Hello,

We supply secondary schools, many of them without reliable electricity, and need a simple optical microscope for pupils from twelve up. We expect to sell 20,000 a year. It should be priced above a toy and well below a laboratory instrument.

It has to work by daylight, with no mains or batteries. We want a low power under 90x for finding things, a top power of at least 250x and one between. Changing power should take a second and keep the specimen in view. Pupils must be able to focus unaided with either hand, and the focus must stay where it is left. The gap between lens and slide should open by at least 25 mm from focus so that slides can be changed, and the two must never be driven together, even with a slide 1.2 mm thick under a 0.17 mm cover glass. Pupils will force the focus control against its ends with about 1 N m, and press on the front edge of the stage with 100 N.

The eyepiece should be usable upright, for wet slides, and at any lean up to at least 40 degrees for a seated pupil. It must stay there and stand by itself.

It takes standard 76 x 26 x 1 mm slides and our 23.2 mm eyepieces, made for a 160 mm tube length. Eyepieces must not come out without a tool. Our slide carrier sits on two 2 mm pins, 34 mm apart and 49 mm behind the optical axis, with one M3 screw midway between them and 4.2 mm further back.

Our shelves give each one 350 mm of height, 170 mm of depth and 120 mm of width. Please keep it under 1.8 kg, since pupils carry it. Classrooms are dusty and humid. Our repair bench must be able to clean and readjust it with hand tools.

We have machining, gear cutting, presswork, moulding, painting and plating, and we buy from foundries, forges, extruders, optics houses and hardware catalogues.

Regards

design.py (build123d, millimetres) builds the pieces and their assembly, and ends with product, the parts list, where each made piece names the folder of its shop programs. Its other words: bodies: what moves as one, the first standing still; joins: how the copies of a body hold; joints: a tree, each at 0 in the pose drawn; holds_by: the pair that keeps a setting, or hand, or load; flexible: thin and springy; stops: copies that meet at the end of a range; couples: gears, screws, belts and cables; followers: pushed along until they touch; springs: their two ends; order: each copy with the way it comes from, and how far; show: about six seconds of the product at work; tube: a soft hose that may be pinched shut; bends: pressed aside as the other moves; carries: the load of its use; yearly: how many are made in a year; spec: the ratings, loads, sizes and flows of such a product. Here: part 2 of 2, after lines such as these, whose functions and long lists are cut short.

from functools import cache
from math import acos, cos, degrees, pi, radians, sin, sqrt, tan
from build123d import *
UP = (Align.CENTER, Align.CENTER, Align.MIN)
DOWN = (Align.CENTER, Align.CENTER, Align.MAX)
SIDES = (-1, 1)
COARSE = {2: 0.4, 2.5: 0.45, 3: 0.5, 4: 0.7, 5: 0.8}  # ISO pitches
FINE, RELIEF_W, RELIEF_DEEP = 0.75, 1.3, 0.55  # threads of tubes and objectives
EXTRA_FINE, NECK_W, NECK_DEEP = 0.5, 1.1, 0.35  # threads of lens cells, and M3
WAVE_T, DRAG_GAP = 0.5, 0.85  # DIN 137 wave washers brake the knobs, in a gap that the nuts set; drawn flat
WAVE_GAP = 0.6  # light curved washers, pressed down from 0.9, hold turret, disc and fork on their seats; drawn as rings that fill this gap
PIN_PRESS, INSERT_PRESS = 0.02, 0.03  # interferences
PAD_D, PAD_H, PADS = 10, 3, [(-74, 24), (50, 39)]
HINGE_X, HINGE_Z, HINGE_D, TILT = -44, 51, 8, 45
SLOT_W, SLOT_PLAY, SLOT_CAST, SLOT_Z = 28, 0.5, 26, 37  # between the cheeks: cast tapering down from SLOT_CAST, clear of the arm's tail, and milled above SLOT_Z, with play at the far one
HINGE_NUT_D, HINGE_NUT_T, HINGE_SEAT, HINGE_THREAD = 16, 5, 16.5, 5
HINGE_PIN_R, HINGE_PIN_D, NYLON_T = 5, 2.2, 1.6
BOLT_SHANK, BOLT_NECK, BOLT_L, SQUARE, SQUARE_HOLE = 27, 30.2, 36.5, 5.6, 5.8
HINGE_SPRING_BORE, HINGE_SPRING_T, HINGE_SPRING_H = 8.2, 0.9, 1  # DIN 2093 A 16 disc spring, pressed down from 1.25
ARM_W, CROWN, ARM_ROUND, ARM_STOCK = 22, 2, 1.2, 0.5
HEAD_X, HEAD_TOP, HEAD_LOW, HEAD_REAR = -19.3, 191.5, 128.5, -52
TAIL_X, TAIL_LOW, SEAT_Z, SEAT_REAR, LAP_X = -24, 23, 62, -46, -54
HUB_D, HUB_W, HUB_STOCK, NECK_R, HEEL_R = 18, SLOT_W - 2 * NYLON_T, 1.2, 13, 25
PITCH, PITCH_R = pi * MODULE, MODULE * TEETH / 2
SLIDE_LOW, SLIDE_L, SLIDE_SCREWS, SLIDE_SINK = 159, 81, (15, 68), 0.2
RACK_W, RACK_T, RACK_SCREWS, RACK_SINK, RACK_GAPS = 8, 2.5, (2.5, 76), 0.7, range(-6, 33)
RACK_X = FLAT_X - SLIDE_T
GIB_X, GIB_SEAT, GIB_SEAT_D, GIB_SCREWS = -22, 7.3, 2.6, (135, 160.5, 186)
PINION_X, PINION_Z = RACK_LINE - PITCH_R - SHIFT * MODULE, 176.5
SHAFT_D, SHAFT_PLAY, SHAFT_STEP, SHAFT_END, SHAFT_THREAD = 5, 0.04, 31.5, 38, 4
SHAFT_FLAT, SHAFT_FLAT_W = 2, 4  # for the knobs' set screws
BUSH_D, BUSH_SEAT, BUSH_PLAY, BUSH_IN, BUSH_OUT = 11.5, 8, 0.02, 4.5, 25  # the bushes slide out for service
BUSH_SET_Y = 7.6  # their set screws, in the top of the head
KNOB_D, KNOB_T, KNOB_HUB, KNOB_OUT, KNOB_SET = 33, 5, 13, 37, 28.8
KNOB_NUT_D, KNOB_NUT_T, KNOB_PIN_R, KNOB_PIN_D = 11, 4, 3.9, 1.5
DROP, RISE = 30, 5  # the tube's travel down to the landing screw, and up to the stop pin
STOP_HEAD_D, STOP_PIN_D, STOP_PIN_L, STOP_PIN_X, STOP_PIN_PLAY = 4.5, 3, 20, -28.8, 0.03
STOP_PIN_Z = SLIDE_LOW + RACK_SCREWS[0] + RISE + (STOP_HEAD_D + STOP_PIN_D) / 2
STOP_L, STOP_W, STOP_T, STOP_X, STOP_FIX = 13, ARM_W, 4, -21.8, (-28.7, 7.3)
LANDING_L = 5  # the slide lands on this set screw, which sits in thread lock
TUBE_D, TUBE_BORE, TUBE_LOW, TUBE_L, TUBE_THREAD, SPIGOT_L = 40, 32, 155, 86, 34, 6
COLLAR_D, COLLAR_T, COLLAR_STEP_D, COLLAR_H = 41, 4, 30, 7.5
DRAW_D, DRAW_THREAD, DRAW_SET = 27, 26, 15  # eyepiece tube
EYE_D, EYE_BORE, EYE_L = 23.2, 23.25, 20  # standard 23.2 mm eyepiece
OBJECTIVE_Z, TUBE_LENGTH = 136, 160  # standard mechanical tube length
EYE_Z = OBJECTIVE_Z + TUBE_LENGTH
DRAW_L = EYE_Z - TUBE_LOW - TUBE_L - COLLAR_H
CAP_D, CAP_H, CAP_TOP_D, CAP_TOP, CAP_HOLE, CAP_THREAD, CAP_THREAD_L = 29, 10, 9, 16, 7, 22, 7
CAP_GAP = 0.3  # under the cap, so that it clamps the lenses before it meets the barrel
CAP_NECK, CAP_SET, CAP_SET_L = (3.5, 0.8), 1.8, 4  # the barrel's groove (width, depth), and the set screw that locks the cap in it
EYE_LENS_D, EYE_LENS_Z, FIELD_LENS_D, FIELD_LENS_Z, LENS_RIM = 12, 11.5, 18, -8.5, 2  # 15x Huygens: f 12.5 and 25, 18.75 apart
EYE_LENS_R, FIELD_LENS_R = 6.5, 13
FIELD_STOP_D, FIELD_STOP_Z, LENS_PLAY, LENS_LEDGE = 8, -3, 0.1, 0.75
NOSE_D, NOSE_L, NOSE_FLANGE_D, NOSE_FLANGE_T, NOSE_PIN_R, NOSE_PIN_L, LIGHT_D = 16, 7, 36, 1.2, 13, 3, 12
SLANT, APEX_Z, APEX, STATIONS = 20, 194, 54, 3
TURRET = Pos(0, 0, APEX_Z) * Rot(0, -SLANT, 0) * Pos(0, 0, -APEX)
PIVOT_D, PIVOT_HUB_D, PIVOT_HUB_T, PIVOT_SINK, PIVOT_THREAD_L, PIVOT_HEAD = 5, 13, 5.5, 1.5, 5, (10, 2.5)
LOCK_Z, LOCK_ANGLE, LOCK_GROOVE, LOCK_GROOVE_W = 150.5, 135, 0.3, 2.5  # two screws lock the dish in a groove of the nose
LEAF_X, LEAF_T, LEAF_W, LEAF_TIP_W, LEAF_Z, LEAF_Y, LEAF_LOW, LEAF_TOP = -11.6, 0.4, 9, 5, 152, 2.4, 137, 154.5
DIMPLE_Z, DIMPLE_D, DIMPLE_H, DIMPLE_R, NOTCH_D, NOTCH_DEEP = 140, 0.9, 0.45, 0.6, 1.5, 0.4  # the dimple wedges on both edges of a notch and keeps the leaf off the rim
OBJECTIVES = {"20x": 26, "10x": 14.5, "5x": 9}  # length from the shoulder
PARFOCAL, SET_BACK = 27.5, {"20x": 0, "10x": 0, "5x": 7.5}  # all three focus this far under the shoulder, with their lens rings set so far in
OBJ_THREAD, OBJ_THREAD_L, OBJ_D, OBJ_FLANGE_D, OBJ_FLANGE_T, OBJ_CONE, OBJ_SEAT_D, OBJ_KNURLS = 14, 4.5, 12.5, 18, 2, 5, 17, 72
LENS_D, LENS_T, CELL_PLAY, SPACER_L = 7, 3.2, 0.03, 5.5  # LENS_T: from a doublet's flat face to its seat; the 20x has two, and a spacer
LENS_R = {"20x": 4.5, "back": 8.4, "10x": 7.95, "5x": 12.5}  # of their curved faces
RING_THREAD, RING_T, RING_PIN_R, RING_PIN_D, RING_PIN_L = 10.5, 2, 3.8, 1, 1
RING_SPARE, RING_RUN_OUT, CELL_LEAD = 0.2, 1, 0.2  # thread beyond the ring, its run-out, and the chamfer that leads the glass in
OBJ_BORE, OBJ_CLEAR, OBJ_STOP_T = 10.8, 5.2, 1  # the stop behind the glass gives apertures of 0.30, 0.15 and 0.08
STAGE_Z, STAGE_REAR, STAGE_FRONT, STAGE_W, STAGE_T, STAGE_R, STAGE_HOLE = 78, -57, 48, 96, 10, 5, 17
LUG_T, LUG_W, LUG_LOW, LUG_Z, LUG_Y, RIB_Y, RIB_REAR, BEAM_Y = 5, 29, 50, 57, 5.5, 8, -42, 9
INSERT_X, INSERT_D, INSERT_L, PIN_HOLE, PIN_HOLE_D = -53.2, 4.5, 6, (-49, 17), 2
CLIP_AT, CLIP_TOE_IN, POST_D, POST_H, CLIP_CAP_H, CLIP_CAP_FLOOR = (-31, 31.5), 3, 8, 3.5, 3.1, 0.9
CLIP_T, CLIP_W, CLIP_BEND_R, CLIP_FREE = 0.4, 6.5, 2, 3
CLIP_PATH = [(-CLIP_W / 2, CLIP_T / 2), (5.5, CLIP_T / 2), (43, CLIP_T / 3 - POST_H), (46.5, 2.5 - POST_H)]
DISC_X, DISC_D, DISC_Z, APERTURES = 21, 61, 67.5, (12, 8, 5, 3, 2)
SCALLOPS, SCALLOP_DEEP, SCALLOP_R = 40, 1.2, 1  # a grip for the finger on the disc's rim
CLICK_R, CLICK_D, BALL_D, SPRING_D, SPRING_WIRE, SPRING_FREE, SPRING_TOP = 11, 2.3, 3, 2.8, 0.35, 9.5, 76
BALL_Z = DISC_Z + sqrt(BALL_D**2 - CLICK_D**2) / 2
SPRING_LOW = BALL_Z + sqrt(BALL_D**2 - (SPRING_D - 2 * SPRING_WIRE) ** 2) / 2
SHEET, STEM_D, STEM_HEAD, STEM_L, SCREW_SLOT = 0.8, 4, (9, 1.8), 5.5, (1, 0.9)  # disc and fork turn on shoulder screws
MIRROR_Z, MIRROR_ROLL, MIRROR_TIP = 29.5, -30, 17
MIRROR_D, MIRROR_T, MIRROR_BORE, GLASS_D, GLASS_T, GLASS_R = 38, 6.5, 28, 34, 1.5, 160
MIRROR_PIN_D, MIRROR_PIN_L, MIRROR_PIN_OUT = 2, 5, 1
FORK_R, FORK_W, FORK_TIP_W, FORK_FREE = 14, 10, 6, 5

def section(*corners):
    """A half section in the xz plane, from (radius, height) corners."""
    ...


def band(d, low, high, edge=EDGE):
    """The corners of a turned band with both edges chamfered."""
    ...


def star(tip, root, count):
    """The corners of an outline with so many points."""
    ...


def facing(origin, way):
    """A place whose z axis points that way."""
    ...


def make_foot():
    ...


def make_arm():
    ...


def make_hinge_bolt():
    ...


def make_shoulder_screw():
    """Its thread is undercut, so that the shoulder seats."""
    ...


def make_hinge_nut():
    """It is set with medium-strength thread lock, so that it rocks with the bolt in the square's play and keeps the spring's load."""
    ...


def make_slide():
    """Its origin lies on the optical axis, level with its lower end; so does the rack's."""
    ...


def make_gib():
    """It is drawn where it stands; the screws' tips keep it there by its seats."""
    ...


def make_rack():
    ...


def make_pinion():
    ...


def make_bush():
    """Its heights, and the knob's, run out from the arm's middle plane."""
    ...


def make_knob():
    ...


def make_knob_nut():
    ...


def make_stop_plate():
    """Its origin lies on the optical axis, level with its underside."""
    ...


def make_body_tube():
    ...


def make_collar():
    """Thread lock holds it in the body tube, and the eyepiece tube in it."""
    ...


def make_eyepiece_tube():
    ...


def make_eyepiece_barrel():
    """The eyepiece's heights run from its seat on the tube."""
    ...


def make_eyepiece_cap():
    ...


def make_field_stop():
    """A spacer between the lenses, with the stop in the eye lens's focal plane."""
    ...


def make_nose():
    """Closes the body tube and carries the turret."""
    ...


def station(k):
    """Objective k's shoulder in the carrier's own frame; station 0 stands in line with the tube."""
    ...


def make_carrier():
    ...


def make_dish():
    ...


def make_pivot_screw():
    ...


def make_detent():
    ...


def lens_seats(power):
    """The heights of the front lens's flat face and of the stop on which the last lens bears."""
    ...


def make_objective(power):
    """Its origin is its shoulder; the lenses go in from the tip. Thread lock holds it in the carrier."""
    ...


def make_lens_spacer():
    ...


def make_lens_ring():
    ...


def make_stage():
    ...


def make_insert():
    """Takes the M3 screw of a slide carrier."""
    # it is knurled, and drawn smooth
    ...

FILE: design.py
def make_clip():
    """Holds a standard 76 x 26 x 1 mm glass slide; it is bent CLIP_FREE degrees further than it sits."""
    with BuildPart() as clip:
        with BuildSketch(Plane.XZ):
            with BuildLine():
                FilletPolyline(*CLIP_PATH, radius=CLIP_BEND_R + CLIP_T / 2)
            trace(line_width=CLIP_T)
        extrude(amount=CLIP_W / 2, both=True)
        ends = clip.edges().filter_by(lambda e: abs(e.length - CLIP_T) < 0.001).sort_by(Axis.X)
        fillet(ends[:2], CLIP_W / 2 - 0.25)
        fillet(clip.edges().filter_by(lambda e: abs(e.length - CLIP_T) < 0.001).sort_by(Axis.X)[-2:], 2)
        Hole(1.6)
    return clip.part

def make_clip_post():
    with BuildPart() as post:
        revolve(section((1.6, 0), *band(POST_D, 0, POST_H, 0.2), (1.6, POST_H)))
    return post.part


def make_clip_cap():
    with BuildPart() as cap:
        revolve(section((1.6, 0), *band(POST_D, 0, CLIP_CAP_H, 0.2), (3, CLIP_CAP_H), (3, CLIP_CAP_FLOOR), (1.6, CLIP_CAP_FLOOR)))
    return cap.part


def disc_holes():
    """Diameter and place of the pivot, the apertures and the ball's seats."""
    turns = [2 * pi * k / len(APERTURES) for k in range(len(APERTURES))]
    return [(STEM_D + 0.15, (0, 0)), *[(d, (-DISC_X * cos(a), -DISC_X * sin(a))) for d, a in zip(APERTURES, turns)], *[(CLICK_D, (CLICK_R * cos(a), CLICK_R * sin(a))) for a in turns]]


def make_disc():
    with BuildPart() as disc:
        with BuildSketch() as rim:
            Polygon(*star(DISC_D / 2, DISC_D / 2 - SCALLOP_DEEP, SCALLOPS), align=None)
            fillet(rim.vertices(), SCALLOP_R)
        extrude(amount=SHEET)
        for d, at in disc_holes():
            with Locations(at):
                Hole(d / 2)
    return disc.part


def make_click_spring():
    return sleeve(SPRING_D, SPRING_D - 2 * SPRING_WIRE, SPRING_TOP - SPRING_LOW)


def make_fork():
    """Its origin is the mirror's middle; its arms are bent FORK_FREE degrees further than they sit, and pinch the ring."""
    root, arm, tip = TAIL_X + SHEET / 2, (MIRROR_D + SHEET) / 2, FORK_TIP_W / 2
    with BuildPart() as fork:
        with BuildSketch():
            with BuildLine():
                FilletPolyline((tip + 1, -arm), (root, -arm), (root, arm), (tip + 1, arm), radius=FORK_R + SHEET / 2)
            trace(line_width=SHEET)
        extrude(amount=FORK_W / 2, both=True)
        with BuildSketch(Plane.XZ):
            Polygon((TAIL_X, -FORK_W / 2), (TAIL_X + SHEET, -FORK_W / 2), (0, -tip), (0, tip), (TAIL_X + SHEET, FORK_W / 2), (TAIL_X, FORK_W / 2), align=None)
            Circle(tip)
        extrude(amount=MIRROR_D, both=True, mode=Mode.INTERSECT)
        for way, d in (((1, 0, 0), STEM_D), ((0, 1, 0), MIRROR_PIN_D)):
            with Locations(facing((0, 0, 0), way)):
                Hole((d + 0.15) / 2)
    return fork.part


def make_mirror_ring():
    face, ledge, cell = MIRROR_T / 2, MIRROR_T / 2 - GLASS_T, (GLASS_D + LENS_PLAY) / 2
    with BuildPart() as ring:
        revolve(section((MIRROR_BORE / 2, -ledge), (cell, -ledge), (cell, -face), *band(MIRROR_D, -face, face), (cell, face), (cell, ledge), (MIRROR_BORE / 2, ledge)))
        with Locations(facing((0, 0, 0), (0, 1, 0))):
            Hole((MIRROR_PIN_D - PIN_PRESS) / 2)
    return ring.part


# ---- Bought parts


def sleeve(outer, bore, height):
    with BuildPart() as part:
        Cylinder(outer / 2, height, align=UP)
        if bore:
            Hole(bore / 2)
    return part.part


def pan_screw(d, length):
    head, height = {2: (4, 1.6), 3: (5.6, 2.4)}[d]
    with BuildPart() as screw:
        Cylinder(head / 2, height, align=UP)
        fillet(screw.edges().sort_by(Axis.Z)[-1], height / 2)
        Cylinder(d / 2, length, align=DOWN)
        with Locations((0, 0, height)), PolarLocations(0, 2, 45, 180):
            Box(d, d / 4, height / 2, align=DOWN, mode=Mode.SUBTRACT)
    return screw.part


def socket_screw(key, *corners):
    top = corners[0][1]
    with BuildPart() as screw:
        revolve(section((0, top), *corners, (0, corners[-1][1])))
        with BuildSketch(Plane.XY.offset(top)):
            RegularPolygon(key / 2, 6, major_radius=False)
        extrude(amount=-0.7 * key, mode=Mode.SUBTRACT)
    return screw.part


def disc_spring():
    inner, outer, rise = HINGE_SPRING_BORE / 2, HINGE_NUT_D / 2, HINGE_SPRING_H - HINGE_SPRING_T
    with BuildPart() as spring:
        revolve(section((outer, 0), (outer, HINGE_SPRING_T), (inner, HINGE_SPRING_H), (inner, rise)))
    return spring.part


def thin_nut(d, flats, height):
    with BuildPart() as nut:
        with BuildSketch():
            RegularPolygon(flats / 2, 6, major_radius=False, rotation=30)
            Circle(d / 2, mode=Mode.SUBTRACT)
        extrude(amount=height)
    return nut.part


def glass(d, radius, seat_d, height):
    """A lens or mirror on its flat face; its top is a sphere (hollow, if negative) that stands this high at the seat's diameter."""
    # a cemented doublet is drawn as one glass
    def top(r):
        return r, height + radius * (sqrt(1 - (r / radius) ** 2) - sqrt(1 - (seat_d / 2 / radius) ** 2))

    with BuildPart() as part:
        with BuildSketch(Plane.XZ):
            with BuildLine():
                Polyline(top(0), (0, 0), (d / 2, 0), top(d / 2))
                TangentArc(top(0), top(d / 2), tangent=(1, 0))
            make_face()
        revolve(axis=Axis.Z)
    return part.part


def thread(male, d, pitch, start, end, place=Pos()):
    return {"male": male, "d": d, "pitch": pitch, "from": list((place * Pos(0, 0, start)).position), "to": list((place * Pos(0, 0, end)).position)}


if __name__ == "__main__":
    pan_2x4, pan_2x5, pan_3x10 = pan_screw(2, 4), pan_screw(2, 5), pan_screw(3, 10)
    sunk_screw = socket_screw(1.5, (2.8, 0), (1.25, -1.55), (1.25, -8))
    cap_screw = socket_screw(2.5, (2.75, 3), (2.75, 0), (1.5, 0), (1.5, -12))
    stop_screw = socket_screw(2, (STOP_HEAD_D / 2, 2.5), (STOP_HEAD_D / 2, 0), (1.25, 0), (1.25, -6))
    gib_screw, gib_nut, bush_screw = socket_screw(1.3, (1.25, 0), (1.25, -6)), thin_nut(2.5, 5, 1.25), socket_screw(1.5, (1.5, 0), (1.5, -10))
    doublets = {name: glass(LENS_D, radius, OBJ_CLEAR, LENS_T) for name, radius in LENS_R.items()}
    knob_set_screw, eye_set_screw = socket_screw(1.5, (1.5, 0), (1.5, -4)), socket_screw(0.9, (1, 0), (1, -2))
    landing_screw, cap_set_screw = socket_screw(1.5, (1.5, 0), (1.5, -LANDING_L)), socket_screw(0.9, (1, 0), (1, -CAP_SET_L))
    light_washer, wave_washer, nylon = sleeve(9, 4.3, WAVE_GAP), sleeve(10, 5.3, WAVE_T), sleeve(16, 8.4, NYLON_T)
    pad, pin = Cone(PAD_D / 2 - 0.8, PAD_D / 2, PAD_H, align=DOWN), sleeve(MIRROR_PIN_D, 0, MIRROR_PIN_L)
    bush, knob, knob_nut, shoulder_screw = make_bush(), make_knob(), make_knob_nut(), make_shoulder_screw()
    clip, clip_post, clip_cap, lens_ring = make_clip(), make_clip_post(), make_clip_cap(), make_lens_ring()

    flip = Rot(180, 0, 0)

    shaft_ends = [Pos(PINION_X, 0, PINION_Z) * Rot(-90 * s, 0, 0) for s in SIDES]
    eyepiece, slide, stage = Pos(0, 0, EYE_Z), Pos(0, 0, SLIDE_LOW), Pos(0, 0, STAGE_Z)
    seats = [TURRET * station(k) for k in range(STATIONS)]
    tips = [seat * Pos(0, 0, SET_BACK[power] - length) for seat, (power, length) in zip(seats, OBJECTIVES.items())]
    pivot = TURRET * Pos(0, 0, -PIVOT_HUB_T) * flip
    posts = [Pos(CLIP_AT[0], s * CLIP_AT[1], STAGE_Z) * Rot(0, 0, -s * CLIP_TOE_IN) for s in SIDES]
    fork = Pos(0, 0, MIRROR_Z) * Rot(MIRROR_ROLL, 0, 0)
    ring = fork * Rot(0, MIRROR_TIP, 0)
    stems = [facing((DISC_X, 0, DISC_Z - SHEET), (0, 0, -1)), facing((TAIL_X + SHEET, 0, MIRROR_Z), (1, 0, 0))]
    locks = [Rot(0, 0, s * LOCK_ANGLE) * facing((NOSE_D / 2 - LOCK_GROOVE + 4, 0, LOCK_Z), (1, 0, 0)) for s in SIDES]
    ledge = Pos(0, 0, MIRROR_T / 2 - GLASS_T)

    assembly = Compound(children=[
        make_foot(),  # Foot-1
        *[Pos(x, s * y, PAD_H) * pad for x, y in PADS for s in SIDES],  # Pad
        make_arm(),  # Arm-1
        *[facing((HINGE_X, s * HUB_W / 2, HINGE_Z), (0, s, 0)) * nylon for s in SIDES],  # Hinge washer
        facing((HINGE_X, SLOT_W / 2, HINGE_Z), (0, 1, 0)) * make_hinge_bolt(),  # Hinge bolt-1
        facing((HINGE_X, -HINGE_SEAT, HINGE_Z), (0, -1, 0)) * disc_spring(),  # Hinge spring-1
        Pos(HINGE_X, -HINGE_SEAT - HINGE_SPRING_H, HINGE_Z) * Rot(90, 0, -75) * make_hinge_nut(),  # Hinge nut-1
        shaft_ends[1] * make_pinion(),  # Pinion shaft-1
        *[end * bush for end in shaft_ends],  # Bush
        *[Pos(PINION_X, s * BUSH_SET_Y, PINION_Z + (BUSH_SEAT - BUSH_PLAY) / 2 + 10) * bush_screw for s in SIDES],  # Bush screw
        facing((STOP_PIN_X, -STOP_PIN_L / 2, STOP_PIN_Z), (0, 1, 0)) * sleeve(STOP_PIN_D, 0, STOP_PIN_L),  # Stop pin-1

        make_gib(),  # Gib-1
        *[facing((GIB_X, GIB_SEAT + 6, z), (0, 1, 0)) * gib_screw for z in GIB_SCREWS],  # Gib screw
        *[Pos(GIB_X, ARM_W / 2, z) * Rot(-90, 0, 0) * gib_nut for z in GIB_SCREWS],  # Gib nut
        *[end * Pos(0, 0, BUSH_OUT) * wave_washer for end in shaft_ends],  # Knob washer
        *[end * knob for end in shaft_ends],  # Knob
        *[end * facing((-SHAFT_FLAT - 4, 0, KNOB_SET), (-1, 0, 0)) * knob_set_screw for end in shaft_ends],  # Knob set screw
        *[end * Pos(0, 0, KNOB_OUT - KNOB_NUT_T) * Rot(0, 0, -25) * knob_nut for end in shaft_ends],  # Knob nut
        Pos(0, 0, HEAD_LOW - STOP_T) * make_stop_plate(),  # Stop plate-1
        *[Pos(STOP_FIX[0], s * STOP_FIX[1], HEAD_LOW - STOP_T) * flip * sunk_screw for s in SIDES],  # Stop plate screw
        Pos(STOP_X, 0, SLIDE_LOW - DROP - LANDING_L) * flip * landing_screw,  # Landing screw-1
        Pos(0, 0, TUBE_LOW) * make_body_tube(),  # Body tube-1
        slide * make_slide(),  # Slide-1
        *[slide * facing((RACK_X + SLIDE_SINK, 0, z), (-1, 0, 0)) * sunk_screw for z in SLIDE_SCREWS],  # Slide screw
        slide * make_rack(),  # Rack-1
        slide * facing((RACK_X - RACK_T, 0, RACK_SCREWS[0]), (-1, 0, 0)) * stop_screw,  # Stop screw-1
        slide * facing((RACK_X - RACK_T + RACK_SINK, 0, RACK_SCREWS[1]), (-1, 0, 0)) * pan_2x5,  # Rack screw-1
        Pos(0, 0, TUBE_LOW + TUBE_L) * make_collar(),  # Collar-1
        Pos(0, 0, EYE_Z - DRAW_L) * make_eyepiece_tube(),  # Eyepiece tube-1
        facing((-EYE_D / 2 - 2, 0, EYE_Z - DRAW_SET), (-1, 0, 0)) * eye_set_screw,  # Eyepiece set screw-1
        eyepiece * make_eyepiece_barrel(),  # Eyepiece barrel-1
        eyepiece * Pos(0, 0, FIELD_LENS_Z + LENS_RIM) * flip * glass(FIELD_LENS_D, FIELD_LENS_R, FIELD_LENS_D - 2 * LENS_LEDGE, LENS_RIM),  # Field lens-1
        eyepiece * make_field_stop(),  # Field stop-1
        eyepiece * Pos(0, 0, EYE_LENS_Z + LENS_RIM) * flip * glass(EYE_LENS_D, EYE_LENS_R, EYE_LENS_D - 2 * LENS_LEDGE, LENS_RIM),  # Eye lens-1
        eyepiece * make_eyepiece_cap(),  # Eyepiece cap-1
        eyepiece * facing((CAP_NECK[1] - CAP_THREAD / 2 - CAP_SET_L, 0, CAP_SET), (-1, 0, 0)) * cap_set_screw,  # Cap set screw-1
        Pos(0, 0, TUBE_LOW) * make_nose(),  # Nose-1
        make_dish(),  # Turret dish-1
        *[lock * pan_2x4 for lock in locks],  # Lock screw
        Plane((LEAF_X - LEAF_T, 0, DIMPLE_Z), (0, 1, 0), (1, 0, 0)).location * make_detent(),  # Detent leaf-1
        *[facing((LEAF_X - LEAF_T, s * LEAF_Y, LEAF_Z), (-1, 0, 0)) * pan_2x4 for s in SIDES],  # Detent screw
        TURRET * make_carrier(),  # Carrier-1
        pivot * sleeve(10, 5.3, WAVE_GAP),  # Carrier washer-1
        pivot * Pos(0, 0, WAVE_GAP) * make_pivot_screw(),  # Pivot screw-1
        seats[0] * make_objective("20x"),  # Objective 20x-1
        seats[1] * make_objective("10x"),  # Objective 10x-1
        seats[2] * make_objective("5x"),  # Objective 5x-1
        tips[0] * Pos(0, 0, RING_T) * doublets["20x"],  # Lens 20x-1
        tips[0] * Pos(0, 0, RING_T + LENS_T) * make_lens_spacer(),  # Lens spacer-1
        tips[0] * Pos(0, 0, RING_T + LENS_T + SPACER_L) * doublets["back"],  # Back lens 20x-1
        tips[1] * Pos(0, 0, RING_T) * doublets["10x"],  # Lens 10x-1
        tips[2] * Pos(0, 0, RING_T) * doublets["5x"],  # Lens 5x-1
        *[tip * lens_ring for tip in tips],  # Lens ring
        stage * make_stage(),  # Stage-1
        *[facing((TAIL_X + LUG_T, s * LUG_Y, LUG_Z), (1, 0, 0)) * cap_screw for s in SIDES],  # Stage screw
        stage * Pos(INSERT_X, 0, 0) * make_insert(),  # Stage insert-1
        *[post * clip_post for post in posts],  # Clip post
        *[post * Pos(0, 0, POST_H) * clip for post in posts],  # Clip
        *[post * Pos(0, 0, POST_H + CLIP_T) * clip_cap for post in posts],  # Clip cap
        *[post * Pos(0, 0, POST_H + CLIP_T + CLIP_CAP_FLOOR) * pan_3x10 for post in posts],  # Clip screw
        Pos(DISC_X, 0, DISC_Z - SHEET) * make_disc(),  # Aperture disc-1
        Pos(DISC_X + CLICK_R, 0, BALL_Z) * Sphere(BALL_D / 2),  # Click ball-1
        Pos(DISC_X + CLICK_R, 0, SPRING_LOW) * make_click_spring(),  # Click spring-1
        *[stem * light_washer for stem in stems],  # Friction washer
        *[stem * Pos(0, 0, WAVE_GAP) * shoulder_screw for stem in stems],  # Shoulder screw
        fork * make_fork(),  # Mirror fork-1
        ring * make_mirror_ring(),  # Mirror ring-1
        *[ring * facing((0, s * (MIRROR_D / 2 + MIRROR_PIN_OUT), 0), (0, -s, 0)) * pin for s in SIDES],  # Mirror pin
        ring * ledge * sleeve(GLASS_D, 0, GLASS_T),  # Plane mirror-1
        ring * flip * ledge * glass(GLASS_D, -GLASS_R, GLASS_D - 2, GLASS_T),  # Concave mirror-1
    ])


ENAMEL, BLACK, ANODISED = "#b5b8a1 paint", "#1b1918 paint", "black anodised"
BRASS, ALUMINIUM, WIRE = "brass C360", "aluminium 6061-T6", "cold-heading steel C10C"
SPRING_STEEL = {"material": "spring steel", "finish": "blackened steel"}
RATIO = radians(PITCH_R)  # mm of focus a degree of the knobs
X, Y, Z = Vector(1, 0, 0), Vector(0, 1, 0), Vector(0, 0, 1)
TURRET_AXIS, PIN_AXIS = Z.rotate(Axis.Y, -SLANT), Y.rotate(Axis.X, MIRROR_ROLL)
MIRROR_AXIS = Z.rotate(Axis.Y, MIRROR_TIP).rotate(Axis.X, MIRROR_ROLL)
SIGHTS = [Plane(TURRET * station(k)).z_dir for k in range(STATIONS)]


def made(name, material, finish, *threads, **more):
    return {name: {"folder": name.lower().replace(" ", "_"), "material": material, "finish": finish, **({"threads": list(threads)} if threads else {}), **more}}


def bought_glass(name, grams, finish="clear"):
    return {"bought": name, "finish": finish, "material": "glass", "grams": grams}


def put(copies, way=None, travel=20):
    return {"put": copies.split(", "), **({"from": list(way), "travel": travel} if way else {})}


def both(name):
    return [f"{name}-1", f"{name}-2"]


def three(name):
    return [*both(name), f"{name}-3"]


def pair(name, way, travel=20):
    """The two copies of a piece, which come from opposite sides."""
    return [put(copy, way * s, travel) for copy, s in zip(both(name), SIDES)]


product = {
    "name": "Student microscope",
    "yearly": 20000,
    "pieces": {
        **made("Foot", "cast iron", ENAMEL),
        **made("Arm", "aluminium A356", ENAMEL, thread(False, 3, COARSE[3], 0, -9, facing((TAIL_X, 0, MIRROR_Z), X))),
        **made("Hinge bolt", WIRE, "nickel", thread(True, HINGE_THREAD, COARSE[HINGE_THREAD], -BOLT_NECK - COARSE[HINGE_THREAD], -BOLT_L)),
        **made("Hinge nut", BRASS, "chrome", thread(False, HINGE_THREAD, COARSE[HINGE_THREAD], 0, HINGE_NUT_T)),
        **made("Pinion shaft", "alloy steel 42CrMo4", "nickel", *[thread(True, SHAFT_THREAD, COARSE[SHAFT_THREAD], s * (SHAFT_STEP + 1.1), s * SHAFT_END) for s in SIDES]),
        **made("Bush", BRASS, "brass"),
        **made("Knob", ALUMINIUM, "aluminium"),
        **made("Knob nut", BRASS, "nickel", thread(False, SHAFT_THREAD, COARSE[SHAFT_THREAD], 0, KNOB_NUT_T)),
        **made("Stop plate", "mild steel S235", ENAMEL),
        **made("Body tube", ALUMINIUM, ENAMEL, thread(False, TUBE_THREAD, FINE, NOSE_FLANGE_T, SPIGOT_L + 2), thread(False, TUBE_THREAD, FINE, TUBE_L - SPIGOT_L - 1, TUBE_L), inside=BLACK),
        **made("Slide", BRASS, "brass"),
        **made("Gib", "phosphor bronze", "bronze"),
        **made("Rack", "alloy steel 42CrMo4", "nickel"),
        **made("Collar", ALUMINIUM, ANODISED, thread(True, TUBE_THREAD, FINE, -RELIEF_W, -SPIGOT_L), thread(False, DRAW_THREAD, FINE, -SPIGOT_L, COLLAR_H)),
        **made("Eyepiece tube", ALUMINIUM, "chrome", thread(True, DRAW_THREAD, FINE, -RELIEF_W, -SPIGOT_L), inside=BLACK),
        **made("Eyepiece barrel", ALUMINIUM, ANODISED, thread(True, CAP_THREAD, EXTRA_FINE, CAP_NECK[0] - CAP_GAP, CAP_THREAD_L)),
        **made("Field stop", ALUMINIUM, ANODISED),
        **made("Eyepiece cap", ALUMINIUM, ANODISED, thread(False, CAP_THREAD, EXTRA_FINE, 0, CAP_THREAD_L + 1)),
        **made("Nose", ALUMINIUM, ANODISED, thread(True, TUBE_THREAD, FINE, NOSE_FLANGE_T + RELIEF_W, NOSE_FLANGE_T + SPIGOT_L)),
        **made("Turret dish", "aluminium A380", BLACK, thread(False, 3, COARSE[3], PIVOT_SINK, 7, TURRET)),
        **made("Detent leaf", "stainless spring steel 301", "stainless steel", flexible=True),
        **made("Carrier", "zinc", "chrome", *[thread(False, OBJ_THREAD, FINE, 0, OBJ_THREAD_L, station(k)) for k in range(STATIONS)]),
        **made("Pivot screw", BRASS, "nickel", thread(True, 3, COARSE[3], -NECK_W, -PIVOT_THREAD_L, Pos(0, 0, -WAVE_GAP - PIVOT_HUB_T - PIVOT_SINK))),
        **{name: piece for power, length in OBJECTIVES.items() for name, piece in made(
            f"Objective {power}", BRASS, "nickel", thread(True, OBJ_THREAD, FINE, RELIEF_W, OBJ_THREAD_L), thread(False, RING_THREAD, EXTRA_FINE, -length, lens_seats(power)[0] + RING_SPARE),
            inside=BLACK).items()},
        **made("Lens spacer", ALUMINIUM, ANODISED),
        **made("Lens ring", ALUMINIUM, ANODISED, thread(True, RING_THREAD, EXTRA_FINE, 0, RING_T)),
        **made("Stage", "aluminium A380", "#2a2622 paint", thread(False, 3, COARSE[3], 0, 6.5, Pos(DISC_X, 0, DISC_Z - STAGE_Z))),
        **made("Stage insert", BRASS, "brass"),
        **made("Clip post", BRASS, "chrome"),
        **made("Clip", "stainless spring steel 301", "stainless steel", flexible=True),
        **made("Clip cap", BRASS, "chrome"),
        **made("Aperture disc", "steel DC01", "blackened steel"),
        **made("Click spring", "stainless steel 304", "stainless steel"),
        **made("Shoulder screw", WIRE, "nickel", thread(True, 3, COARSE[3], -NECK_W, -STEM_L, Pos(0, 0, -SHEET - WAVE_GAP))),
        **made("Mirror fork", "stainless spring steel 301", "stainless steel", flexible=True),
        **made("Mirror ring", ALUMINIUM, "aluminium"),
        "Pad": {"bought": "FOOT 10x3"},
        "Hinge washer": {"bought": "NYLON M8"},
        "Knob washer": {"bought": "DIN137 M5"},
        "Hinge spring": {"bought": "disc spring DIN 2093 A 16, 1000 N", **SPRING_STEEL},
        "Carrier washer": {"bought": "curved spring washer 5.3 x 10 x 0.25, free height 0.9, 19 N at 0.6", "flexible": True, **SPRING_STEEL},
        "Friction washer": {"bought": "curved spring washer 4.3 x 9 x 0.2, free height 0.9, 13 N at 0.6", "flexible": True, **SPRING_STEEL},
        "Knob set screw": {"bought": "ISO4026 M3x4"},
        "Eyepiece set screw": {"bought": "ISO4026 M2x2"},
        "Cap set screw": {"bought": "ISO4026 M2x4"},
        "Landing screw": {"bought": "ISO4026 M3x5"},
        "Stop plate screw": {"bought": "ISO10642 M2.5x8"},
        "Slide screw": {"bought": "ISO10642 M2.5x8"},
        "Rack screw": {"bought": "ISO7045 M2x5"},
        "Stop screw": {"bought": "ISO4762 M2.5x6"},
        "Stop pin": {"bought": "ISO2338 3x20"},
        "Bush screw": {"bought": "ISO4026 M3x10", "finish": "zinc steel"},
        "Gib screw": {"bought": "ISO4026 M2.5x6"},
        "Gib nut": {"bought": "ISO4035 M2.5"},
        "Lock screw": {"bought": "ISO7045 M2x4"},
        "Detent screw": {"bought": "ISO7045 M2x4"},
        "Clip screw": {"bought": "ISO7045 M3x10"},
        "Stage screw": {"bought": "ISO4762 M3x12"},
        "Click ball": {"bought": "BALL 3"},
        "Mirror pin": {"bought": "ISO2338 2x5"},
        "Field lens": bought_glass("plano-convex lens 18 mm, f 25", 2),
        "Eye lens": bought_glass("plano-convex lens 12 mm, f 12.5", 0.8),
        "Lens 20x": bought_glass("plano-convex achromat 7 mm, f 9", 0.4),
        "Back lens 20x": bought_glass("plano-convex achromat 7 mm, f 23", 0.4),

        "Lens 10x": bought_glass("plano-convex achromat 7 mm, f 15.9", 0.4),
        "Lens 5x": bought_glass("plano-convex achromat 7 mm, f 25.3", 0.4),
        "Plane mirror": bought_glass("plane mirror glass 34 x 1.5", 3.4, "chrome"),
        "Concave mirror": bought_glass("concave mirror glass 34 x 1.5, f 80", 2.6, "chrome"),
    },
    "bodies": {
        "foot": ["Foot-1"],
        "arm": ["Arm-1", *both("Bush"), *both("Bush screw"), "Stop pin-1", "Gib-1", *three("Gib screw"), *three("Gib nut"),
                "Stop plate-1", *both("Stop plate screw"), "Landing screw-1", "Stage-1", *both("Stage screw"), "Stage insert-1", *both("Clip post"), *both("Clip"),
                *both("Clip cap"), *both("Clip screw"), *both("Shoulder screw"), *both("Friction washer"), *both("Knob washer"), "Click spring-1"],
        "knobs": ["Pinion shaft-1", *both("Knob"), *both("Knob set screw"), *both("Knob nut")],
        "tube": ["Body tube-1", "Slide-1", *both("Slide screw"), "Rack-1", "Stop screw-1", "Rack screw-1", "Collar-1", "Eyepiece tube-1", "Eyepiece set screw-1", "Eyepiece barrel-1", "Field lens-1",
                 "Field stop-1", "Eye lens-1", "Eyepiece cap-1", "Cap set screw-1", "Nose-1", "Turret dish-1", *both("Lock screw"), "Detent leaf-1", *both("Detent screw"), "Carrier washer-1", "Pivot screw-1"],
        "turret": ["Carrier-1", "Lens spacer-1", "Back lens 20x-1", *[copy for k, power in enumerate(OBJECTIVES, 1) for copy in (f"Objective {power}-1", f"Lens {power}-1", f"Lens ring-{k}")]],
        "disc": ["Aperture disc-1"],
        "ball": ["Click ball-1"],
        "fork": ["Mirror fork-1"],
        "mirror": ["Mirror ring-1", *both("Mirror pin"), "Plane mirror-1", "Concave mirror-1"],
    },
    "joins": [
        *[[f"Pad-{k}", "Foot-1", "glue"] for k in range(1, 5)],
        ["Stage insert-1", "Stage-1", "press"],
        *[[copy, "Mirror ring-1", "press"] for copy in both("Mirror pin")],
        ["Plane mirror-1", "Mirror ring-1", "glue"],
        ["Concave mirror-1", "Mirror ring-1", "glue"],
    ],

    # dovetail, pinion and turret run in damping grease, which is no piece
    "joints": [
        {"name": "tilt", "type": "hinge", "on": "foot", "moves": "arm", "at": [HINGE_X, 0, HINGE_Z], "axis": -Y, "range": [0, TILT], "holds_by": ["Hinge washer-1", "Arm-1"]},
        {"name": "knob", "type": "hinge", "on": "arm", "moves": "knobs", "at": [PINION_X, 0, PINION_Z], "axis": -Y, "range": [-DROP / RATIO, RISE / RATIO], "holds_by": ["Knob washer-1", "Knob-1"]},
        {"name": "focus", "type": "slide", "on": "arm", "moves": "tube", "at": [RACK_X, 0, PINION_Z], "axis": Z, "range": [-DROP, RISE]},
        {"name": "turret", "type": "hinge", "on": "tube", "moves": "turret", "at": [0, 0, APEX_Z], "axis": TURRET_AXIS, "holds_by": ["Detent leaf-1", "Carrier-1"]},
        # the ball is a detent: a finger pushes the disc on over it, either way
        {"name": "aperture", "type": "hinge", "on": "arm", "moves": "disc", "at": [DISC_X, 0, DISC_Z], "axis": Z, "holds_by": ["Click ball-1", "Aperture disc-1"]},
        {"name": "click", "type": "slide", "on": "arm", "moves": "ball", "at": [DISC_X + CLICK_R, 0, BALL_Z], "axis": Z, "range": [0, 0.6]},
        {"name": "roll", "type": "hinge", "on": "arm", "moves": "fork", "at": [TAIL_X, 0, MIRROR_Z], "axis": X, "holds_by": ["Friction washer-2", "Mirror fork-1"]},
        {"name": "aim", "type": "hinge", "on": "fork", "moves": "mirror", "at": [0, 0, MIRROR_Z], "axis": PIN_AXIS, "holds_by": ["Mirror fork-1", "Mirror ring-1"]},
    ],
    "stops": [
        {"joint": "tilt", "at": 0, "between": ["Arm-1", "Foot-1"]},
        {"joint": "tilt", "at": TILT, "between": ["Arm-1", "Foot-1"]},
        {"joint": "focus", "at": -DROP, "between": ["Slide-1", "Landing screw-1"]},
        {"joint": "focus", "at": RISE, "between": ["Stop screw-1", "Stop pin-1"]},
    ],
    "couples": [{"follows": "focus", "drive": "knob", "ratio": RATIO, "between": ["Rack-1", "Pinion shaft-1"]}],
    "followers": [{"joint": "click", "between": ["Click ball-1", "Aperture disc-1"], "toward": -1}],
    "bends": [["Detent leaf-1", "Carrier-1"]],
    "springs": [{"copy": "Click spring-1", "from": ["ball", [DISC_X + CLICK_R, 0, SPRING_LOW]], "to": ["arm", [DISC_X + CLICK_R, 0, SPRING_TOP]]}],
    "order": [
        {"group": "turret", "steps": [
            put("Turret dish-1"), put("Carrier-1", -TURRET_AXIS), put("Carrier washer-1", -TURRET_AXIS), put("Pivot screw-1", -TURRET_AXIS),
            put("Detent leaf-1", -X), put("Detent screw-1, Detent screw-2", -X)]},
        {"group": "tube", "steps": [
            put("Body tube-1"), put("Nose-1", -Z), put("Collar-1", Z), put("Eyepiece tube-1", Z), put("Slide-1", -X), put("Slide screw-1, Slide screw-2", -X),
            put("Rack-1", -X), put("Stop screw-1, Rack screw-1", -X), put("@turret", -Z, 40),
            *[put(copy, X.rotate(Axis.Z, s * LOCK_ANGLE)) for copy, s in zip(both("Lock screw"), SIDES)]]},
        {"group": "limb", "steps": [
            put("Arm-1"), put("Stop plate-1", -Z), put("Stop plate screw-1, Stop plate screw-2", -Z), put("Landing screw-1", -Z),
            put("Gib-1", Z, 70), put(", ".join(three("Gib screw")), Y), put("@tube", Z, 80), put(", ".join(three("Gib nut")), Y), put("Stop pin-1", Y, 30),
            put("Pinion shaft-1", -Y, 60), *pair("Bush", Y, 40), put("Bush screw-1, Bush screw-2", Z),
            *pair("Knob washer", Y), *pair("Knob", Y), *pair("Knob nut", Y), put("Knob set screw-1, Knob set screw-2", -X)]},
        {"group": "stage", "steps": [
            put("Stage-1"), put("Stage insert-1", Z), *[put(f"{name}-1, {name}-2", Z) for name in ("Clip post", "Clip", "Clip cap", "Clip screw")],
            *[put(f"{name}-1", -Z, 30) for name in ("Click spring", "Click ball", "Aperture disc", "Friction washer", "Shoulder screw")]]},
        {"group": "mirror", "steps": [put("Mirror ring-1"), put("Plane mirror-1", MIRROR_AXIS), put("Concave mirror-1", -MIRROR_AXIS)]},
        *[{"group": power, "steps": [put(f"Objective {power}-1"), *[put(copy, -way) for copy in ("Back lens 20x-1", "Lens spacer-1") if power == "20x"],
                                     put(f"Lens {power}-1", -way), put(f"Lens ring-{k}", -way)]} for k, (power, way) in enumerate(zip(OBJECTIVES, SIGHTS), 1)],
        {"group": "eyepiece", "steps": [put("Eyepiece barrel-1"), *[put(f"{name}-1", Z, 30) for name in ("Field lens", "Field stop", "Eye lens", "Eyepiece cap")], put("Cap set screw-1", -X)]},
        put("Foot-1"), put("Pad-1, Pad-2, Pad-3, Pad-4", -Z), put("@limb", Z, 60), put("Hinge washer-1, Hinge washer-2", Z, 30),
        put("Hinge bolt-1", Y, 50), put("Hinge spring-1", -Y), put("Hinge nut-1", -Y), put("@stage", X, 130), put("Stage screw-1, Stage screw-2", X),
        # the fork's arms are sprung apart to take the mirror
        put("Mirror fork-1", X, 30), put("Friction washer-2", X), put("Shoulder screw-2", X), put("@mirror", X, 40), *pair("Mirror pin", PIN_AXIS, 8),
        *[put(f"@{power}", -way, 10) for power, way in zip(OBJECTIVES, SIGHTS)], put("@eyepiece", Z, 40), put("Eyepiece set screw-1", -X),
    ],
    "show": [
        {"move": {"roll": 30, "aim": 28, "aperture": 72}, "seconds": 1},
        {"move": {"turret": -120}, "seconds": 1},
        {"move": {"knob": (STAGE_Z + 1 + PARFOCAL - OBJECTIVE_Z) / RATIO}, "seconds": 1.5},
        {"move": {"turret": 0}, "seconds": 1},
        {"move": {"tilt": 30}, "seconds": 1},
        {"move": {"tilt": 0, "knob": 0}, "seconds": 1},
    ],
    "carries": [{"on": ["Stage-1"], "newtons": 10}],
    "spec": {"size": [151, 97, 312], "grams": 2180, "mates": [["Stage insert-1", "M3"]],
             "loads": [{"on": "Stage-1", "newtons": 100, "way": -Z, "at": [STAGE_FRONT - 3, 0, STAGE_Z]}, {"joint": "knob", "newton_metres": 1}],
             "work": [{"drive": "knob", "by": "finger", "out": "focus", "travel": DROP + RISE, "newtons": 5}]},
}
